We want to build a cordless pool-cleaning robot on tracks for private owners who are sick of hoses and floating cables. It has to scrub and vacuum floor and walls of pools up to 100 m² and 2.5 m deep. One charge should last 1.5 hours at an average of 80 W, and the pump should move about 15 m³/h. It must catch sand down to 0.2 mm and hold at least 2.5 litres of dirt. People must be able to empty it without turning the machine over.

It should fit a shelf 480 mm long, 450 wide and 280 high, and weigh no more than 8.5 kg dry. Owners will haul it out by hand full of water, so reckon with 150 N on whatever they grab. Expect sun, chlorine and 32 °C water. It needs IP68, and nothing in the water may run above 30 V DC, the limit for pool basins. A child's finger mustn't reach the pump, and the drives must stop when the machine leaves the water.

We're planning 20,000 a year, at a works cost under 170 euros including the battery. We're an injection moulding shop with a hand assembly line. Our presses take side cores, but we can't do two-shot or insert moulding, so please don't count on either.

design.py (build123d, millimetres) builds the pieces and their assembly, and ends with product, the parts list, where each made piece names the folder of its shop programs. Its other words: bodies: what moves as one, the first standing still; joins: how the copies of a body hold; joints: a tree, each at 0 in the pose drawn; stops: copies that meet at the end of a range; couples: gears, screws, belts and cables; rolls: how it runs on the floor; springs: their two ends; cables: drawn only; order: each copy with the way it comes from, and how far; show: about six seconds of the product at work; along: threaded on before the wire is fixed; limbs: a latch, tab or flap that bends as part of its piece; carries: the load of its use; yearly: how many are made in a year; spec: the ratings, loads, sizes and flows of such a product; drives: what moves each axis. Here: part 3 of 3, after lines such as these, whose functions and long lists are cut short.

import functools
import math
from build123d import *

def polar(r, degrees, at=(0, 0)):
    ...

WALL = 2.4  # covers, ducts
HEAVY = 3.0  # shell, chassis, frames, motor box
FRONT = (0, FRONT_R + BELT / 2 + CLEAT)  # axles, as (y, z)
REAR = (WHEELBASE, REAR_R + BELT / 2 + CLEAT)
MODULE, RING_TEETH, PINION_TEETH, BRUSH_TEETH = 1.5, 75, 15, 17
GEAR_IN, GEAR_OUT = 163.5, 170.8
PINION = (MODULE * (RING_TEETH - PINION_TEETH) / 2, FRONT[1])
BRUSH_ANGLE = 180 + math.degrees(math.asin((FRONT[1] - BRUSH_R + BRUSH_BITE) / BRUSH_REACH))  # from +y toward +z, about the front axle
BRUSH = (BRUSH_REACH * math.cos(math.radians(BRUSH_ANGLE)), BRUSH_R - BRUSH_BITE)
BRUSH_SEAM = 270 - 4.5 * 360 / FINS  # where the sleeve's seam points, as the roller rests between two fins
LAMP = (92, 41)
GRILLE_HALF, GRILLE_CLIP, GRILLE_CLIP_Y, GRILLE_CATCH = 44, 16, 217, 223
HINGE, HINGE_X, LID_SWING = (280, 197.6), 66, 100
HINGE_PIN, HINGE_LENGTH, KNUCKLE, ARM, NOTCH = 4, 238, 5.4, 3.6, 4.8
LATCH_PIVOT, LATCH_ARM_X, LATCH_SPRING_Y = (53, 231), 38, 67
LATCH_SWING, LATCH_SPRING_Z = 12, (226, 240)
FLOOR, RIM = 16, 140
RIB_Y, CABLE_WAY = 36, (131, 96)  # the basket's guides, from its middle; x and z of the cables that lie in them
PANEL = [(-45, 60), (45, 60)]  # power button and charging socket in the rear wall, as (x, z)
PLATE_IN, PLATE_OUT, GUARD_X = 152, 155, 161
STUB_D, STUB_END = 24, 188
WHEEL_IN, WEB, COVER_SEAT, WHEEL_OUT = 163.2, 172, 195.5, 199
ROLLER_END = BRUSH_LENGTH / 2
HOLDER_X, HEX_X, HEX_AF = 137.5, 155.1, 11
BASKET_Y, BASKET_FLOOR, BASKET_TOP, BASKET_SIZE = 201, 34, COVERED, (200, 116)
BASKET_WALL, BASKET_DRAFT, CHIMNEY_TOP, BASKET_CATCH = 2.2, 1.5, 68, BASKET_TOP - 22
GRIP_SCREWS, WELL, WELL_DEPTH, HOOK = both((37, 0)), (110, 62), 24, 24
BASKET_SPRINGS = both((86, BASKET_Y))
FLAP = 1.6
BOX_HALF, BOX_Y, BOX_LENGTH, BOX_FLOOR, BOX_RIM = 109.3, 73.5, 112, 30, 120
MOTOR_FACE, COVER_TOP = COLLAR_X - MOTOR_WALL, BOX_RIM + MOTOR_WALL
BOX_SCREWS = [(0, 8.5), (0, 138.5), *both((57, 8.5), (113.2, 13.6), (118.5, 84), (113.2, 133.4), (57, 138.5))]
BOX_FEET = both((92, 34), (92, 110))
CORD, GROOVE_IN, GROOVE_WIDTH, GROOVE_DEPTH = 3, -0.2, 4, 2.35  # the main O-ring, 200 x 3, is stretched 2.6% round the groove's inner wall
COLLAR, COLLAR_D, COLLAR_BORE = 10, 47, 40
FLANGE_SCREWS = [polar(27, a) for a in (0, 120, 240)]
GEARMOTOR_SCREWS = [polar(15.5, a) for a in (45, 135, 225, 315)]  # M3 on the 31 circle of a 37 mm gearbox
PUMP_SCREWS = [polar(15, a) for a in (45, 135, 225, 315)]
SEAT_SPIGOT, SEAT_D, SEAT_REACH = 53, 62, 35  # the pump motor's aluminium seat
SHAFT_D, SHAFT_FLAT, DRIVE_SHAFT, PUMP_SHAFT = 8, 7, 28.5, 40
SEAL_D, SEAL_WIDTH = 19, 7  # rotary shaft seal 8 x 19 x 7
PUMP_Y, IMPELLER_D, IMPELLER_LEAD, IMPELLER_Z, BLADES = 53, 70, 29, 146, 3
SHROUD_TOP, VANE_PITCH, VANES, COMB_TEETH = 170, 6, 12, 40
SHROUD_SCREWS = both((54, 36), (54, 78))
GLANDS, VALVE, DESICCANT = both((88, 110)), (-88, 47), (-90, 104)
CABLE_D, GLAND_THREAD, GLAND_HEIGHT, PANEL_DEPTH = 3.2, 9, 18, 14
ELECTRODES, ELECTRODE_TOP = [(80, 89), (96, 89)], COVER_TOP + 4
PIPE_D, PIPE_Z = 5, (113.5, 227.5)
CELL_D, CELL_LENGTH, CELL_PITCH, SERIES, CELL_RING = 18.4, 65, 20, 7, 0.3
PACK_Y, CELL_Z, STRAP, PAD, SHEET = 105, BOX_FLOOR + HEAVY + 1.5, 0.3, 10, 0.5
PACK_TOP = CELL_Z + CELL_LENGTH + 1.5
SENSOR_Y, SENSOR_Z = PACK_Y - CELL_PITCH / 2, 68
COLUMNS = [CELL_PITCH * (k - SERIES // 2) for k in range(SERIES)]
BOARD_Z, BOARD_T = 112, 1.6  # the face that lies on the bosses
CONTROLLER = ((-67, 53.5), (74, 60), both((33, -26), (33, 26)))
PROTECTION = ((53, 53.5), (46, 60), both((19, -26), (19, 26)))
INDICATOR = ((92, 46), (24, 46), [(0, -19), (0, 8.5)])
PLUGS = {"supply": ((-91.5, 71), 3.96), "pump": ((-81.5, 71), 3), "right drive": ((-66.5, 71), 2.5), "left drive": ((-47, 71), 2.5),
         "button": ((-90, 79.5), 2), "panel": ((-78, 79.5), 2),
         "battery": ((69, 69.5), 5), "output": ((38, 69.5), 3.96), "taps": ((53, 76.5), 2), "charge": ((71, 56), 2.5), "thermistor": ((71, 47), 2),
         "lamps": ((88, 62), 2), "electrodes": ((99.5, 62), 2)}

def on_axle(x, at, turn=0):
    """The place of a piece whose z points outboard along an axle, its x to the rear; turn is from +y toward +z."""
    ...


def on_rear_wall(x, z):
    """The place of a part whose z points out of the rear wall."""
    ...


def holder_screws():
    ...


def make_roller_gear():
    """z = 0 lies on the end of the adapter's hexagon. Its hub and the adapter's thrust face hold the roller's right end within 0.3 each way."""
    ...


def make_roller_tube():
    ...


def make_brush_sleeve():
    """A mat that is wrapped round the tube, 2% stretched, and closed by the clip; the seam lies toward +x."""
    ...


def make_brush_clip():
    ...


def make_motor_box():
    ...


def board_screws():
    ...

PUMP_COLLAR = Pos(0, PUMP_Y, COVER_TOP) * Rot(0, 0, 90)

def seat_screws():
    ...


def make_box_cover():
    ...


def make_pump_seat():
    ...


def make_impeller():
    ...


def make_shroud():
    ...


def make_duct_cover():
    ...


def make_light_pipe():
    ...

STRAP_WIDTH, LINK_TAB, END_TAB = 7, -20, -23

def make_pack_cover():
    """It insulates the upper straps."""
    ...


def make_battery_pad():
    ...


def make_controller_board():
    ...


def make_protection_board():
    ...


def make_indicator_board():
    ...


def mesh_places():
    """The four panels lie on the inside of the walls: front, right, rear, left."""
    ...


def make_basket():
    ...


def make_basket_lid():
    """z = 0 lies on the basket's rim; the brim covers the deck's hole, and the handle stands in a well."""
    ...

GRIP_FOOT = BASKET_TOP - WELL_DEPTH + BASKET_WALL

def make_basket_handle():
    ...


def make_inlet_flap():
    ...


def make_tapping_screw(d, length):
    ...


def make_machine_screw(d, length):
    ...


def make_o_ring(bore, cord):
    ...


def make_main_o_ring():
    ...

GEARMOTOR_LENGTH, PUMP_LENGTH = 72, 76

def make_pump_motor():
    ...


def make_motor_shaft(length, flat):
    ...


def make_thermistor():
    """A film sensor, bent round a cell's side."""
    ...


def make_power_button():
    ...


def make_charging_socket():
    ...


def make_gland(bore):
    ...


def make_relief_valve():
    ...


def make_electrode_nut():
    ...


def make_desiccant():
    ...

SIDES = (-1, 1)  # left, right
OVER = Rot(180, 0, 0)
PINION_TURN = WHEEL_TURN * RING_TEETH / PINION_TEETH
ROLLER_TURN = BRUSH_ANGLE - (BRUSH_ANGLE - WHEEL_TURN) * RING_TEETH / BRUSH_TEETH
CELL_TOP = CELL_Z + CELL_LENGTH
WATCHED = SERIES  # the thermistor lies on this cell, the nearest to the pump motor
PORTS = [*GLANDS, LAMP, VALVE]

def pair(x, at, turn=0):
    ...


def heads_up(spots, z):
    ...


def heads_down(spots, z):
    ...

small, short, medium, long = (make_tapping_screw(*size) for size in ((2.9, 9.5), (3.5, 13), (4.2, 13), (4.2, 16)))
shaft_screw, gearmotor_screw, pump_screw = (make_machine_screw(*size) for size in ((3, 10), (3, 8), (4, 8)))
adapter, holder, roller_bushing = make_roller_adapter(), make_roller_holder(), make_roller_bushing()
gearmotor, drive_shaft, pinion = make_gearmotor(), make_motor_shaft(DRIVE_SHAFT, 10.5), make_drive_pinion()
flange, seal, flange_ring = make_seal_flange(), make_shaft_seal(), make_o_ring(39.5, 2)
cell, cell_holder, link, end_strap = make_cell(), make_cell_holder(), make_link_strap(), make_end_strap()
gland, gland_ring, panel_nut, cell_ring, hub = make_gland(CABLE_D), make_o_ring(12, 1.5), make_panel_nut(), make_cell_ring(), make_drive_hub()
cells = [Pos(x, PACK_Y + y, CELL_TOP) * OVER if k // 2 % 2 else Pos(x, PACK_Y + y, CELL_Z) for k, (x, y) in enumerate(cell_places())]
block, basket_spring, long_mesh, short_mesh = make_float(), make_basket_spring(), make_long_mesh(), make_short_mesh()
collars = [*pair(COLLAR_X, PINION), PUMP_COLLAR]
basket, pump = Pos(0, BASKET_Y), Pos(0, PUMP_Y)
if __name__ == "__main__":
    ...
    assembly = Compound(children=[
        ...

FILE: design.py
        *[place * long for at in (FRONT, REAR) for place in pair(STUB_END + 2.5, at)],  # Wheel screw
        *[place * hub for place in pair(MOTOR_FACE + DRIVE_SHAFT, PINION, PINION_TURN)],  # Drive hub
        *[place * pinion for place in pair(MOTOR_FACE + DRIVE_SHAFT, PINION, PINION_TURN)],  # Drive pinion
        *[place * shaft_screw for place in pair(MOTOR_FACE + DRIVE_SHAFT + 2.5, PINION)],  # Pinion screw
        on_axle(0, BRUSH, ROLLER_TURN) * make_roller_tube(),  # Roller tube-1
        on_axle(0, BRUSH, BRUSH_SEAM) * make_brush_sleeve(),  # Brush sleeve-1
        on_axle(0, BRUSH, BRUSH_SEAM) * make_brush_clip(),  # Brush clip-1
        *[place * adapter for place in pair(ROLLER_END, BRUSH, ROLLER_TURN)],  # Roller adapter
        *[place * roller_bushing for place in pair(HOLDER_X, BRUSH, BRUSH_ANGLE)],  # Roller bushing
        *[place * holder for place in pair(HOLDER_X, BRUSH, BRUSH_ANGLE)],  # Roller holder
        *[place * short for at in holder_screws() for place in pair(PLATE_OUT, at)],  # Holder screw
        on_axle(GEAR_IN, BRUSH, ROLLER_TURN) * make_roller_gear(),  # Roller gear-1
        on_axle(GEAR_IN + 2.5, BRUSH) * short,  # Gear screw-1
        Pos() * make_motor_box(),  # Motor box-1
        *[place * medium for place in heads_down(BOX_FEET, FLOOR)],  # Foot screw
        Pos(0, 0, BOX_RIM - GROOVE_DEPTH / 2) * make_main_o_ring(),  # Main O-ring-1
        Pos() * make_box_cover(),  # Box cover-1
        *[place * long for place in heads_up(BOX_SCREWS, COVER_TOP)],  # Box screw
        *[place * gearmotor for place in pair(MOTOR_FACE, PINION)],  # Gearmotor
        *[place * drive_shaft for place in pair(MOTOR_FACE, PINION, PINION_TURN)],  # Gearmotor shaft
        *[place * Pos(*at) * gearmotor_screw for place in collars[:2] for at in GEARMOTOR_SCREWS],  # Gearmotor screw
        pump * Pos(0, 0, BOX_RIM) * make_pump_motor(),  # Pump motor-1
        pump * Pos(0, 0, BOX_RIM) * make_motor_shaft(PUMP_SHAFT, 14.5),  # Pump shaft-1
        PUMP_COLLAR * make_pump_seat(),  # Pump seat-1
        pump * Pos(0, 0, COVER_TOP - 0.775) * make_o_ring(SEAT_SPIGOT, 2),  # Seat O-ring-1
        *[place * short for place in heads_up(seat_screws(), COVER_TOP + HEAVY)],  # Seat screw
        *[PUMP_COLLAR * Pos(*at) * pump_screw for at in PUMP_SCREWS],  # Pump screw
        *[place * Pos(0, 0, COLLAR) * flange for place in collars],  # Seal flange
        *[place * Pos(0, 0, COLLAR + HEAVY - SEAL_WIDTH) * seal for place in collars],  # Shaft seal
        *[place * Pos(0, 0, COLLAR - 1.3) * flange_ring for place in collars],  # Flange O-ring
        *[place * Pos(*at, COLLAR + HEAVY) * short for place in collars[:2] for at in FLANGE_SCREWS],  # Flange screw
        *[PUMP_COLLAR * Pos(*at, COLLAR + HEAVY) * make_tapping_screw(3.5, 9.5) for at in FLANGE_SCREWS],  # Collar screw
        pump * Pos(0, 0, IMPELLER_Z) * make_impeller(),  # Impeller-1
        pump * Pos(0, 0, BOX_RIM + PUMP_SHAFT + 2.5) * shaft_screw,  # Impeller screw-1
        Pos() * make_shroud(),  # Shroud-1
        Pos() * make_duct_cover(),  # Duct cover-1
        *[place * long for place in heads_up(SHROUD_SCREWS, SHROUD_TOP + WALL)],  # Shroud screw
        *[place * cell for place in cells],  # Cell
        *[place * Pos(0, 0, CELL_LENGTH - CELL_RING) * cell_ring for place in cells],  # Cell ring
        *[place * cell_holder for place in (Pos(0, PACK_Y, CELL_Z), Pos(0, PACK_Y, CELL_TOP) * OVER)],  # Cell holder
        *[Pos(x + CELL_PITCH / 2, PACK_Y, CELL_Z - STRAP if k % 2 else CELL_TOP) * link for k, x in enumerate(COLUMNS[:-1])],  # Link strap
        *[Pos(x, PACK_Y, z) * end_strap for x, z in ((COLUMNS[0], CELL_Z - STRAP), (COLUMNS[-1], CELL_TOP))],  # End strap
        Pos(0, SENSOR_Y, SENSOR_Z) * Rot(0, 0, -90) * make_thermistor(),  # Thermistor-1
        Pos(0, PACK_Y, PACK_TOP) * make_pack_cover(),  # Pack cover-1
        Pos(0, PACK_Y, PACK_TOP + SHEET) * make_battery_pad(),  # Battery pad-1
        Pos(*DESICCANT, BOX_FLOOR + HEAVY) * make_desiccant(),  # Desiccant-1
        Pos(*CONTROLLER[0], BOARD_Z) * OVER * make_controller_board(),  # Controller board-1
        Pos(*PROTECTION[0], BOARD_Z) * OVER * make_protection_board(),  # Protection board-1
        Pos(*INDICATOR[0], BOARD_Z - BOARD_T) * make_indicator_board(),  # Indicator board-1
        *[place * small for place in heads_down(board_screws(), BOARD_Z - BOARD_T)],  # Board screw
        Pos(*LAMP, PIPE_Z[0]) * make_light_pipe(),  # Light pipe-1
        on_rear_wall(*PANEL[0]) * make_power_button(),  # Power button-1
        on_rear_wall(*PANEL[1]) * make_charging_socket(),  # Charging socket-1
        *[on_rear_wall(*at) * Pos(0, 0, -HEAVY) * OVER * panel_nut for at in PANEL],  # Panel nut
        *[place * gland for place in heads_up(GLANDS, COVER_TOP)],  # Cable gland
        Pos(*LAMP, COVER_TOP) * make_gland(PIPE_D - 0.12),  # Pipe gland-1
        Pos(*VALVE, COVER_TOP) * make_relief_valve(),  # Relief valve-1
        *[place * gland_ring for place in heads_up(PORTS, COVER_TOP - 0.575)],  # Panel O-ring
        *[place * panel_nut for place in heads_down(PORTS, BOX_RIM)],  # Gland nut
        *[place * make_machine_screw(4, 12) for place in heads_up(ELECTRODES, ELECTRODE_TOP)],  # Water electrode
        *[place * make_o_ring(4, 1) for place in heads_up(ELECTRODES, ELECTRODE_TOP - 0.39)],  # Electrode O-ring
        *[place * make_electrode_nut() for place in heads_down(ELECTRODES, BOX_RIM)],  # Electrode nut
        basket * make_basket(),  # Basket-1
        *[basket * place * long_mesh for place in mesh_places()[::2]],  # Long mesh
        *[basket * place * short_mesh for place in mesh_places()[1::2]],  # Short mesh
        basket * Pos(0, 0, CHIMNEY_TOP + BASKET_WALL) * make_inlet_flap(),  # Inlet flap-1
        basket * Pos(0, 0, BASKET_TOP) * make_basket_lid(),  # Basket lid-1
        basket * Pos(0, 0, GRIP_FOOT) * make_basket_handle(),  # Basket handle-1
        *[basket * place * short for place in heads_down(GRIP_SCREWS, GRIP_FOOT - BASKET_WALL)],  # Handle screw
        *[place * basket_spring for place in heads_up(BASKET_SPRINGS, FLOOR + HEAVY)],  # Basket spring
    ])


# ---------------------------------------------------------------- product
NAVY, TURQUOISE, GREY = "#0f2a42 plastic", "#55dfea plastic", "#66727e plastic"
SLATE, BLACK, WHITE = "#1f3044 plastic", "#1b1e22 plastic", "#ecece6 plastic"
UP, DOWN, FORE, REARWARD = [0, 0, 1], [0, 0, -1], [0, -1, 0], [0, 1, 0]
OUT = {1: [-1, 0, 0], 2: [1, 0, 0]}  # copy 1 is the left one
SIDE = {1: "left", 2: "right"}
X = [1, 0, 0]


def made(name, material, finish, **more):
    return {name: {"folder": name.lower().replace(" ", "_"), "material": material, "finish": finish, **more}}


def bought(name, what, finish="stainless steel", **more):
    return {name: {"bought": what, "finish": finish, **more}}


def copies(name, *numbers):
    return [f"{name}-{k}" for k in numbers]


def every(name, count, first=1, step=1):
    return copies(name, *range(first, count + 1, step))


def put(names, way=None, travel=30, **more):
    return {"put": [names] if isinstance(names, str) else names, **({"from": way, "travel": travel} if way else {}), **more}


def tapped(d, pitch, spots, z0, z1):
    return [{"male": False, "d": d, "pitch": pitch, "from": [*at, z0], "to": [*at, z1]} for at in spots]


GEARMOTOR = "DC gear motor 37 mm, 24 V 12 W, 30:1, 133 rpm, 0.6 N m, stainless shaft, Hall encoder"
PUMP_MOTOR = "DC motor 52 mm, 24 V 70 W, 3000 rpm, 0.175 N m, stainless shaft, two ball bearings"
PANEL_THREAD = [{"male": True, "d": 12, "pitch": 1, "from": [0, 0, 0], "to": [0, 0, -PANEL_DEPTH]}]
GLAND_THREADS = [{"male": True, "d": 12, "pitch": 1.5, "from": [0, 0, 0], "to": [0, 0, -GLAND_THREAD]}]
SCREWS = {"TAPPING 2.9x9.5": ["Board"], "TAPPING 3.5x9.5": ["Collar"],
          "TAPPING 3.5x13": ["Skirt", "Bar", "Insert", "Cover", "Duct", "Holder", "Gear", "Flange", "Seat", "Handle"],
          "TAPPING 4.2x13": ["Frame", "Shell", "Foot"],
          "TAPPING 4.2x16": ["Wheel", "Box", "Shroud"], "ISO7045 M3x10 with locking patch": ["Pinion", "Impeller"],
          "ISO7045 M3x8 with locking patch": ["Gearmotor"], "ISO7045 M4x8 with locking patch": ["Pump"]}

PIECES = {name: entry for group in [
    *(made(name, "ASA", NAVY) for name in ("Shell", "Handle bar", "Front cover", "Lid")),
    *(made(name, "ASA", TURQUOISE) for name in ("Handle insert", "Grille", "Latch")),
    *(made(name, "PP-GF30", SLATE) for name in ("Chassis", "Left side frame", "Right side frame", "Roller adapter")),
    *(made(name, "PP-GF30", GREY) for name in ("Front wheel", "Rear wheel")),
    *(made(name, "ASA", "#565b60 plastic") for name in ("Front wheel cover", "Rear wheel cover")),
    *(made(name, "acetal (POM)", WHITE) for name in ("Wheel bushing", "Retaining disc", "Drive pinion", "Roller gear", "Roller bushing")),
    *(made(name, "PP-GF30", BLACK) for name in ("Motor box", "Box cover", "Seal flange")),
    *(made(name, "PP", BLACK) for name in ("Shroud", "Duct cover", "Lid duct")),
    *(made(name, "PP", WHITE) for name in ("Basket", "Basket lid", "Basket handle")),
    *(made(name, "fabric", "white fabric") for name in ("Long mesh", "Short mesh")),
    *(made(name, "rubber EPDM", "black rubber") for name in ("Inlet flap", "Drain flap")),
    *(made(name, "nickel silver", "nickel silver") for name in ("Link strap", "End strap")),
    *(made(name, "FR4", "green plastic") for name in ("Controller board", "Protection board", "Indicator board")),
    *(made(name, "stainless steel 304", "stainless steel") for name in ("Basket spring", "Latch spring")),
    made("Track", "TPU", "#6f7d8a rubber", set=True), made("Brush sleeve", "rubber EPDM", "#4c5866 rubber"),
    made("Intake skirt", "TPE", "black rubber"),
    made("Roller tube", "PVC", GREY), made("Roller holder", "acetal (POM)", SLATE), made("Impeller", "PA6-GF30", BLACK),
    made("Cell holder", "ABS V0", BLACK), made("Pack cover", "PC", BLACK), made("Brush clip", "PVC", "#4c5866 plastic"),
    made("Pump seat", "aluminium A380", "black paint"), made("Drive hub", "sintered stainless steel", "stainless steel"),
    made("Float", "foam", "white foam"), made("Battery pad", "foam", "black foam"), made("Light pipe", "acrylic", "clear"),
    bought("Gearmotor", GEARMOTOR, "zinc steel", grams=290, threads=tapped(3, 0.5, GEARMOTOR_SCREWS, 0, -7)),
    bought("Gearmotor shaft", GEARMOTOR, material="stainless steel 316", grams=20, threads=tapped(3, 0.5, [(0, 0)], DRIVE_SHAFT, DRIVE_SHAFT - 10)),
    bought("Pump motor", PUMP_MOTOR, "zinc steel", grams=720, threads=tapped(4, 0.7, PUMP_SCREWS, 0, -7)),
    bought("Pump shaft", PUMP_MOTOR, material="stainless steel 316", grams=25, threads=tapped(3, 0.5, [(0, 0)], PUMP_SHAFT, PUMP_SHAFT - 10)),
    bought("Shaft seal", "rotary shaft seal 8 x 19 x 7, twin lip, NBR, stainless spring", "black rubber", material="rubber NBR", grams=3),
    bought("Main O-ring", "O-ring 200 x 3, NBR", "black rubber", material="rubber NBR", grams=6),
    *(bought(f"{use} O-ring", f"ORING {size}", "black rubber", material="rubber NBR")
      for use, size in (("Flange", "39.5x2"), ("Panel", "12x1.5"), ("Seat", "53x2"), ("Electrode", "4x1"))),
    bought("Cell", "lithium-ion cell 18650, 3.7 V 3.0 Ah, flat top, in a nickel-plated steel can", "#3f7fd0 plastic",
           material="steel DC01", grams=46),
    bought("Cell ring", "insulating ring 18 x 9 x 0.3, self-adhesive fish paper", "#3c7d5a plastic", material="card", grams=0.1),
    bought("Power button", "push button switch 12 mm, latching, IP68, with a sealed plug at its back, 36 V 2 A", grams=25, threads=PANEL_THREAD),
    bought("Charging socket", "charging socket 12 mm, two poles, IP68, with tethered screw cap and a sealed plug at its back, 36 V 3 A",
           BLACK, grams=25, threads=PANEL_THREAD),
    *(bought(name, f"cable gland M12 x 1.5 with round flange, IP68, drawn tight on {d} mm", BLACK, material="PA6", grams=4, threads=GLAND_THREADS)
      for name, d in (("Cable gland", CABLE_D), ("Pipe gland", PIPE_D))),
    # It lets a failing cell's gas out; the line tests the closed box by drawing 0.5 bar of vacuum through it
    bought("Relief valve", "pressure relief vent M12 x 1.5, IP68, opens outward at 0.25 bar, with bleed pin", BLACK, material="PA6", grams=4,
           threads=GLAND_THREADS),
    bought("Gland nut", "ISO4035 M12x1.5"), bought("Water electrode", "ISO7045 M4x12", material="stainless steel 316"),
    bought("Electrode nut", "ISO4032 M4"),
    bought("Thermistor", "NTC thermistor 10k, film type", "#c98a2b plastic", grams=0.3),
    bought("Panel nut", "ISO4035 M12x1"), bought("Desiccant", "silica gel pouch 10 g", "white fabric", material="fabric", grams=10),
    bought("Sealing tape", "foam tape 6 x 3, bevelled, closed-cell EPDM, joined to a ring of 1.15 m", "black foam", material="foam", grams=3),
    bought("Inlet seal", "sponge cord 4, soft closed-cell EPDM, joined to a ring of 0.35 m", "black foam", material="foam", grams=1),
    # The pins are knurled 0.2 over their size where they sit in plastic, and smooth in bearings; drawn plain
    *(bought(name, f"knurled pin {d} x {length}, stainless", material="stainless steel 316", grams=round(0.0063 * d * d * length, 1))
      for name, d, length in (("Hinge pin", HINGE_PIN, HINGE_LENGTH), ("Latch pin", 3, 90))),
    *(bought(f"{use} screw", size, material="stainless steel 316") for size, uses in SCREWS.items() for use in uses),
] for name, entry in group.items()}

BASKET_PARTS = ["Basket-1", *every("Long mesh", 2), *every("Short mesh", 2), "Inlet flap-1", "Basket lid-1", "Basket handle-1",
                *every("Handle screw", 2)]
BODIES = {"frame": ["Chassis-1"],
          **{f"{SIDE[k]} {end.lower()} wheel": [f"{end} wheel-{k}", f"{end} wheel cover-{k}"] for k in SIDE for end in ("Front", "Rear")},
          **{f"{SIDE[k]} pinion": [f"Drive pinion-{k}", f"Drive hub-{k}", f"Gearmotor shaft-{k}", f"Pinion screw-{k}"] for k in SIDE},
          "roller": ["Roller tube-1", "Brush sleeve-1", "Brush clip-1", *every("Roller adapter", 2), "Roller gear-1", "Gear screw-1"],
          "impeller": ["Impeller-1", "Pump shaft-1", "Impeller screw-1"],
          "lid": ["Lid-1", "Grille-1", "Lid duct-1", *every("Duct screw", 4), "Latch pin-1", "Hinge pin-1"], "latch": ["Latch-1"],
          "basket": BASKET_PARTS}


def axle(body, x, at):
    return {"name": body, "type": "hinge", "on": "frame", "moves": body, "at": [x, *at], "axis": X}


JOINTS = [*(axle(f"{SIDE[k]} {body}", OUT[k][0] * x, at) for k in SIDE
            for body, x, at in (("front wheel", WEB, FRONT), ("rear wheel", WEB, REAR), ("pinion", PLATE_IN, PINION))),
          axle("roller", 0, BRUSH),
          {"name": "impeller", "type": "hinge", "on": "frame", "moves": "impeller", "at": [0, PUMP_Y, IMPELLER_Z], "axis": UP},
          {"name": "lid", "type": "hinge", "on": "frame", "moves": "lid", "at": [0, *HINGE], "axis": [-1, 0, 0], "range": [0, LID_SWING],
           "after": {"latch": LATCH_SWING}},
          {"name": "latch", "type": "hinge", "on": "lid", "moves": "latch", "at": [0, *LATCH_PIVOT], "axis": X, "range": [0, LATCH_SWING]},
          {"name": "basket", "type": "slide", "on": "frame", "moves": "basket", "at": [0, BASKET_Y, BASKET_FLOOR], "axis": UP, "range": [0, 230],
           "comes_out": True, "holds_by": "hand",
           "after": {"latch": LATCH_SWING, "lid": LID_SWING}}]

JOINS = [*([f"Shaft seal-{k}", f"Seal flange-{k}", "press"] for k in (1, 2, 3)),
         *(join for k in SIDE for join in (
             [f"Front wheel cover-{k}", f"Front wheel-{k}", "snap"], [f"Rear wheel cover-{k}", f"Rear wheel-{k}", "snap"],
             [f"Basket spring-{k}", "Chassis-1", "press"],
             ["Basket-1", f"Long mesh-{k}", "weld"], ["Basket-1", f"Short mesh-{k}", "weld"])),
         ["Hinge pin-1", "Lid-1", "press"], ["Brush clip-1", "Brush sleeve-1", "snap"],
         ["Latch pin-1", "Lid-1", "press"], ["Grille-1", "Lid-1", "snap"], ["Basket lid-1", "Basket-1", "snap"],
         ["Inlet flap-1", "Basket-1", "snap"], ["Drain flap-1", "Chassis-1", "snap"],
         # Sleeve, tape and cord grip by their stretch, the pouch and the gland's seal by their squeeze
         ["Brush sleeve-1", "Roller tube-1", "press"], ["Sealing tape-1", "Chassis-1", "press"], ["Inlet seal-1", "Chassis-1", "press"],
         ["Desiccant-1", "Motor box-1", "press"], ["Light pipe-1", "Pipe gland-1", "press"],
         ["Pack cover-1", "Cell holder-2", "glue"], ["Battery pad-1", "Pack cover-1", "glue"],
         ["Thermistor-1", f"Cell-{WATCHED}", "glue"], *([f"Cell ring-{n}", f"Cell-{n}", "glue"] for n in range(1, 2 * SERIES + 1)),
         *([f"Link strap-{k}", f"Cell-{n}", "weld"] for k in range(1, SERIES) for n in range(2 * k - 1, 2 * k + 3)),
         *([f"End strap-{k}", f"Cell-{n}", "weld"] for k, n in ((1, 1), (1, 2), (2, 2 * SERIES - 1), (2, 2 * SERIES)))]

ORDER = [
    *({"group": f"flange {k}", "steps": [put(f"Seal flange-{k}"), put(f"Shaft seal-{k}", way, 15), put(f"Flange O-ring-{k}", [-v for v in way], 15)]}
      for k, way in {**OUT, 3: UP}.items()),
    *({"group": f"cell {n}", "steps": [put(f"Cell-{n}"), put(f"Cell ring-{n}", DOWN if (n - 1) // 2 % 2 else UP, 5)]}
      for n in range(1, 2 * SERIES + 1)),
    {"group": "battery", "steps": [put("Cell holder-1"), *(put(f"@cell {n}", UP, 20) for n in range(1, 2 * SERIES + 1)), put("Cell holder-2", UP, 20),
                                   put(every("Link strap", 6, 1, 2) + ["End strap-2"], UP, 10),
                                   put(every("Link strap", 6, 2, 2) + ["End strap-1"], DOWN, 10), put("Thermistor-1", FORE, 10),
                                   put("Pack cover-1", UP, 10), put("Battery pad-1", UP)]},
    {"group": "box top", "steps": [
        put("Box cover-1"), put(every("Electrode O-ring", 2), UP, 15), put(every("Water electrode", 2), UP, 20), put(every("Electrode nut", 2), DOWN),
        put(every("Panel O-ring", 4), UP, 15), put([*every("Cable gland", 2), "Pipe gland-1", "Relief valve-1"], UP, 30),
        put(every("Gland nut", 4), DOWN), put("Light pipe-1", UP, 40),
        put("Seat O-ring-1", UP, 60), put("Pump seat-1", UP, 60), put(every("Seat screw", 4), UP, 60),
        put(["Pump motor-1", "Pump shaft-1"], DOWN, 60), put(every("Pump screw", 4), UP, 60),
        put("@flange 3", UP, 60), put(every("Collar screw", 3), UP, 50),
        put(["Controller board-1", "Protection board-1", "Indicator board-1"], DOWN, 80), put(every("Board screw", 10), DOWN, 80)]},
    {"group": "motor unit", "steps": [
        put("Motor box-1"),
        *(step for k in SIDE for step in (
            put([f"Gearmotor-{k}", f"Gearmotor shaft-{k}"], path=[[-31 * OUT[k][0], 0, 0], [0, 0, 80]]),
            put(every("Gearmotor screw", 4 * k, 4 * k - 3), OUT[k], 40),
            put(f"@flange {k}", OUT[k], 30), put(every("Flange screw", 3 * k, 3 * k - 2), OUT[k], 30), put(f"Drive hub-{k}", OUT[k], 15))),
        put("@battery", UP, 100), put("Desiccant-1", UP, 100), put("Main O-ring-1", UP, 10), put("@box top", UP, 90),
        put(every("Box screw", len(BOX_SCREWS)), UP, 60),
        put("Impeller-1", UP), put("Impeller screw-1", UP), put("Shroud-1", UP, 90), put("Duct cover-1", UP, 70),
        put(every("Shroud screw", 4), UP, 90)]},
    *({"group": f"holder {k}", "steps": [put(f"Roller holder-{k}"), put(f"Roller bushing-{k}", OUT[3 - k], 25)]} for k in SIDE),
    {"group": "roller", "steps": [put("Roller tube-1"), put("Brush sleeve-1", in_place="wound"), put("Brush clip-1", [0, *polar(1, BRUSH_SEAM)], 20),
                                  *(put(f"Roller adapter-{k}", OUT[k], 25) for k in SIDE),
                                  *(put(f"@holder {k}", OUT[k], 35) for k in SIDE)]},
    # A hot plate welds each mesh panel to the bars round its windows, once the frame has shrunk
    {"group": "filter", "steps": [put("Basket-1"), put(BASKET_PARTS[1:5], UP, 160), put("Inlet flap-1", UP, 120),
                                  {"group": "filter lid", "steps": [put("Basket lid-1"), put("Basket handle-1", UP),
                                                                    put(every("Handle screw", 2), DOWN)]}, put("@filter lid", UP)]},
    {"group": "lid", "steps": [put("Lid-1"), put("Grille-1", UP), put("Lid duct-1", DOWN, 40), put(every("Duct screw", 4), DOWN, 50),
                               put("Latch spring-1", DOWN, 60),
                               put("Latch-1", path=[[0, -1, -22], [0, 0, -40]]), put("Latch pin-1", X, 100)]},
    {"group": "top", "steps": [put("Shell-1"), put("Handle insert-1", UP, 100),
                               put(every("Insert screw", 2), UP, 60), put(every("Insert screw", 4, 3), DOWN, 80), put("Front cover-1", UP, 60),
                               put(every("Cover screw", 4), DOWN, 140), put("Handle bar-1", UP, 100), put(every("Bar screw", 4), DOWN, 140),
                               put("@filter", UP, 200), put("@lid", path=[[0, 2, 0], [0, 0, 70]]), put("Hinge pin-1", X, HINGE_LENGTH + 10)]},
    put("Chassis-1"), put("Intake skirt-1", DOWN), put(every("Skirt screw", 4), DOWN), put("Drain flap-1", DOWN, 15),
    put("Sealing tape-1", UP, 15), put("Inlet seal-1", UP, 30),
    *(step for k in SIDE for step in (put(f"{SIDE[k].title()} side frame-1", OUT[k], 60), put(every("Frame screw", 12, k, 2), OUT[k], 45))),
    put("@roller", [0, *polar(1, BRUSH_ANGLE)], 90), *(put(every("Holder screw", 4, k, 2), OUT[k], 50) for k in SIDE),
    # The pinions line the motor unit up with their journals before its feet are screwed down
    put("@motor unit", UP, 140), *(step for k in SIDE for step in (put(f"Drive pinion-{k}", OUT[k], 70), put(f"Pinion screw-{k}", OUT[k], 65))),
    put(every("Foot screw", 4), DOWN),
    # The motor unit's two cables are laid in the ribs' notches, and plugged onto button and socket
    put(["Power button-1", "Charging socket-1"], REARWARD), put(every("Panel nut", 2), FORE, 15),
    put(every("Basket spring", 2), UP, 130), put(every("Float", 2), UP, 70), put("@top", UP, 230),
    put("Roller gear-1", X, 40), put("Gear screw-1", X, 40),
    *(step for k in SIDE for step in (
        put(every("Shell screw", 6, k, 2), OUT[k], 45), put(every("Wheel bushing", 4, k, 2), OUT[k], 35),
        # The front wheel lies in the track, and stretches it by 10 as it is pulled forward onto its axle
        put(f"Track-{k}", OUT[k], 40), put([f"Rear wheel-{k}", f"Front wheel-{k}"], OUT[k], 45), put(every("Retaining disc", 4, k, 2), OUT[k], 20),
        put(every("Wheel screw", 4, k, 2), OUT[k], 30), put([f"Front wheel cover-{k}", f"Rear wheel cover-{k}"], OUT[k], 35)))]


def lead(d, colour, *way):
    """A wire along straight runs, bent round each corner at just over three diameters."""
    spots = [Vector(p) for p in way]
    runs = [(b - a).normalized() for a, b in zip(spots, spots[1:])]
    through = [(spots[0], runs[0])]
    for corner, u, v in zip(spots[1:], runs, runs[1:]):
        reach = 3.15 * d * math.tan(math.radians(u.get_angle(v)) / 2)
        through += [(corner - u * reach, u), (corner + v * reach, v)]
    return {"d": d, "finish": f"{colour} rubber",
            "through": [["frame", *([round(c, 3) for c in v] for v in point)] for point in (*through, (spots[-1], runs[-1]))]}


def way_of(plug, k=0):
    """(x, y) of the way that lies k pitches from the plug's middle."""
    (x, y), pitch = PLUGS[plug]
    return (x, y + k * pitch) if plug in ("charge", "thermistor") else (x + k * pitch, y)


def into(plug, k, z):
    """From the height z straight up into a plug that hangs under its board."""
    return (*way_of(plug, k), z), (*way_of(plug, k), BOARD_Z - BOARD_T)


def mouth(plug, k, z, behind):
    """From behind into a plug that lies on its board."""
    x, y = way_of(plug, k)
    return (x, behind, z), (x, y + 6.3, z)


def lanes(k, pitch):
    """y of a wire that crosses in front of the pump motor."""
    return 23.6 + k * pitch


def panel_cable(k, *inside):
    """From button or socket along the chassis's wall, and through its gland into the box."""
    (x, z), gland, side = PANEL[k], GLANDS[k], SIDES[k]
    back, (way_x, way_z), arch = on_rear_wall(x, z) * Pos(0, 0, -PANEL_DEPTH), CABLE_WAY, COVER_TOP + GLAND_HEIGHT + 13
    return lead(CABLE_D, "black", back.position, (x, 265, z), (x + 30 * side, 265, z), (side * way_x, 263, way_z), (side * way_x, 122, way_z),
                (side * way_x, 122, arch), (*gland, arch), (*gland, inside[0][2]), *inside)


BED, TAB_Y, END_Y = BOX_FLOOR + HEAVY, PACK_Y + LINK_TAB + 1, PACK_Y + END_TAB + 0.8
ENCODER_X, SENSOR_FACE, POLES = MOTOR_FACE - GEARMOTOR_LENGTH + 8, SENSOR_Y - CELL_D / 2 - 0.9, ((-0.5, "red"), (0.5, "black"))
# Rails:
#   battery  25.9 V (21 to 29.4), 6.0 Ah, 3.0 A on average, 3.8 A on a wall; behind a 10 A fuse and two switches on the protection board
#   motors   the same, held to 24 V by pulse width, behind a 7 A fuse on the controller board
#   logic    3.3 V, 0.6 A, from the controller's converter, behind the power button
#   gate     5 V, 2 mA, from a regulator behind the power button, for the driver of the pump's MOSFET
#   charge   29.4 V, 1 A, from the charging socket, behind a 2 A fuse and a diode; a two-core cable to "charge"
#   standby  3.3 V, 1 mA, always on, for the protection board's host: it boots the cell monitor when the cells are plugged in, after a reset,
#            and, once the pack has run flat, when it senses the charger
# What hangs on them:
#   gearmotors   0.6 A each, limited to 1.2 A: a DRV8870 bridge and two Hall inputs each; six-core cables to "left drive" and "right drive"
#   pump motor   2.7 A, 6 A at its soft start: a 60 V MOSFET with gate driver, diode, shunt and amplifier; two 0.75 mm2 wires to "pump"
#   power button a two-core cable to "button"; when it is off, all drivers sleep
#   lamps, water electrodes: over the indicator board and two three-core cables to "panel"; out of the water the drives stop
#   cell taps, thermistor: to the monitor, at "taps" and "thermistor"
# No power lead fits another's socket: "battery" is an XT30 and "pump" a Micro-Fit 3.0; only the link from "output" to "supply" is JST VH.
# The pump motor's 13 W of heat go along its can (0.45 W/K) and through its aluminium seat (3 W/K) to the water: in a pool of 32 C the can
# stays under 60 C, and the cells behind their wall at about 46 C. The monitor watches the nearest; it stops a charge at 45 C, a run at 60.
# There are no brakes, and no wire crosses a joint.
CABLES = [
    # From the box to its cover: each has a loop, so that the cover lifts 85 with the pump motor before a plug is pulled
    lead(1.8, "red", (COLUMNS[-1], END_Y, CELL_TOP), (COLUMNS[-1], END_Y, 48), *into("battery", -0.5, 48)),
    lead(1.8, "black", *((x, y, CELL_Z + 0.9) for x, y in ((COLUMNS[0], END_Y), (-50, 75), (92, 75), (92, 57), (way_of("battery", 0.5)[0], 57))),
         *into("battery", 0.5, CELL_Z + 0.9)),
    *(lead(1, "white", (x, TAB_Y, CELL_Z if k % 2 else CELL_TOP + STRAP), (x, TAB_Y, 103.2), (x + 8, y, 103.2), (76, y, 103.2), (76, y, 55),
           (84, y, 55), (84, y, 108), *mouth("taps", k - 2.5, 108, y))
      for k, (x, y) in enumerate((x + CELL_PITCH / 2, 95 - 1.1 * k) for k, x in enumerate(COLUMNS[:-1]))),
    *(lead(0.8, "blue", (-2 * k, SENSOR_FACE, SENSOR_Z), *((x, y, 52 - 3 * k) for x, y in ((-2 * k, SENSOR_FACE), (95 + 2 * k, SENSOR_FACE),
                                                                                          (95 + 2 * k, 72))),
           (95 + 2 * k, 72, 91.3), (95 + 2 * k, way_of("thermistor", -k)[1], 91.3), *into("thermistor", -k, 91.3)) for k, _ in POLES),
    lead(3.4, "grey", (-ENCODER_X, PINION[0], PINION[1] - 15),
         *((x, y, 44) for x, y in ((-ENCODER_X, PINION[0]), (-70, 27), (-97, 27), (-97, 52), (-64, 54))), *into("left drive", 1.8, 44)),
    lead(3.4, "grey", (ENCODER_X, PINION[0], PINION[1] - 15), *((x, PINION[0], BED + 2) for x in (ENCODER_X, way_of("right drive")[0])),
         *into("right drive", 0, BED + 2)),
    # On the cover: these pass over and behind the gearmotors, and lift with it
    *(lead(1.8, colour, *into("output", -k, 84)[::-1], *((way_of("output", -k)[0], y, 93) for y in (56, lanes(k, 2.4))),
           *((way_of("supply", k)[0], y, 93) for y in (lanes(k, 2.4), 57)),
           *into("supply", k, 84)) for k, colour in POLES),
    *(lead(1.8, colour, (-13, 75.5, 50 + 3 * k), (-68, 75.5, 50 + 3 * k), *into("pump", k, 50 + 3 * k)) for k, colour in POLES),
    panel_cable(0, *into("button", 0, 88)), panel_cable(1, (100, 72, 93.6), *into("charge", 0, 93.6)),
    *(lead(2.2, "grey", *mouth("lamps", 3 * k, 114.5, 80)[::-1], *((88 + 6 * k, y, 96.6) for y in (80, lanes(-k, 2.6))),
           (way_of("panel", 1.5 - 1.5 * k)[0], lanes(-k, 2.6), 96.6),
           *into("panel", 1.5 - 1.5 * k, 96.6)) for k, _ in POLES),
    *(lead(1, "yellow", (*at, ELECTRODE_TOP - 12), (*at, 111), *mouth("electrodes", k, 114.5, 76)) for at, (k, _) in zip(ELECTRODES, POLES))]

WHEEL_RATIO = RING_TEETH / PINION_TEETH
product = {
    "name": "Cordless tracked pool cleaning robot",
    "yearly": 20000,
    "pieces": PIECES, "bodies": BODIES, "joints": JOINTS, "joins": JOINS, "order": ORDER, "cables": CABLES,
    "stops": [*({"joint": "lid", "at": at, "between": ["Lid-1", "Shell-1"]} for at in (0, LID_SWING)),
              *({"joint": "latch", "at": at, "between": ["Latch-1", "Lid-1"]} for at in (0, LATCH_SWING)),
              {"joint": "basket", "at": 0, "between": ["Basket-1", "Chassis-1"]}],
    "couples": [*({"follows": f"{SIDE[k]} pinion", "drive": f"{SIDE[k]} front wheel", "ratio": WHEEL_RATIO,
                   "between": [f"Drive pinion-{k}", f"Front wheel-{k}"]} for k in SIDE),
                *({"follows": f"{SIDE[k]} rear wheel", "drive": f"{SIDE[k]} front wheel", "between": [f"Rear wheel-{k}", f"Front wheel-{k}"],
                   "belt": f"Track-{k}"} for k in SIDE),
                {"follows": "roller", "drive": "right front wheel", "ratio": RING_TEETH / BRUSH_TEETH,
                 "between": ["Roller gear-1", "Front wheel-2"]}],
    # The basket's two springs stay on their pegs when it is lifted out, so they aren't listed: together they press it up with 36 N
    "springs": [{"copy": "Latch spring-1", "from": ["latch", [0, LATCH_SPRING_Y, LATCH_SPRING_Z[0]]],
                 "to": ["lid", [0, LATCH_SPRING_Y, LATCH_SPRING_Z[1]]]}],
    # The peaks are those of the current limits.
    "drives": [*({"joint": f"{SIDE[k]} front wheel", "by": [f"Gearmotor-{k}", f"Gearmotor shaft-{k}"], "rated": 2.7, "peak": 5.5, "speed": 160}
                 for k in SIDE),
               {"joint": "impeller", "by": ["Pump motor-1", "Pump shaft-1"], "rated": 0.175, "peak": 0.36, "speed": 18000}],
    "limbs": [{"name": "inlet flap", "of": "Inlet flap-1", "box": [[-75, -11, -0.1], [75, 22, FLAP + 0.1]],
               "at": [0, BASKET_Y - 11, CHIMNEY_TOP + BASKET_WALL + FLAP / 2], "axis": X, "range": [0, 60]}],
    "carries": [{"on": ["Basket-1"], "newtons": 10}],
    "rolls": {"along": FORE, "wheels": [[f"{SIDE[k]} front wheel", f"Front wheel-{k}"] for k in SIDE]},
    "show": [{"move": {"roll": 450, "impeller": 3600, "inlet flap": 60}, "seconds": 3, "steady": True},
             {"move": {"latch": LATCH_SWING, "inlet flap": 0}, "seconds": 0.4}, {"move": {"lid": LID_SWING}, "seconds": 1},
             {"move": {"basket": 200}, "seconds": 1}],
    "spec": {"size": [400, 430, 250], "grams": 7500, "volts": 25.9, "watts": 80, "ip": 68, "run_hours": 1.5,
             "flows": [{"of": "water", "bar": 0.05, "in": [0, BASKET_Y, FLOOR + 2], "out": [0, GRILLE_CLIP_Y, 236], "open": {"inlet flap": 60},
                        "bore": 6}],
             "loads": [{"on": "Handle bar-1", "newtons": 150, "way": UP, "at": [0, -15, 226]},
                       {"on": "Handle bar-1", "newtons": 150, "way": FORE, "at": [0, -11, 222]}, {"in": "Motor box-1", "bar": 0.5}]},
}
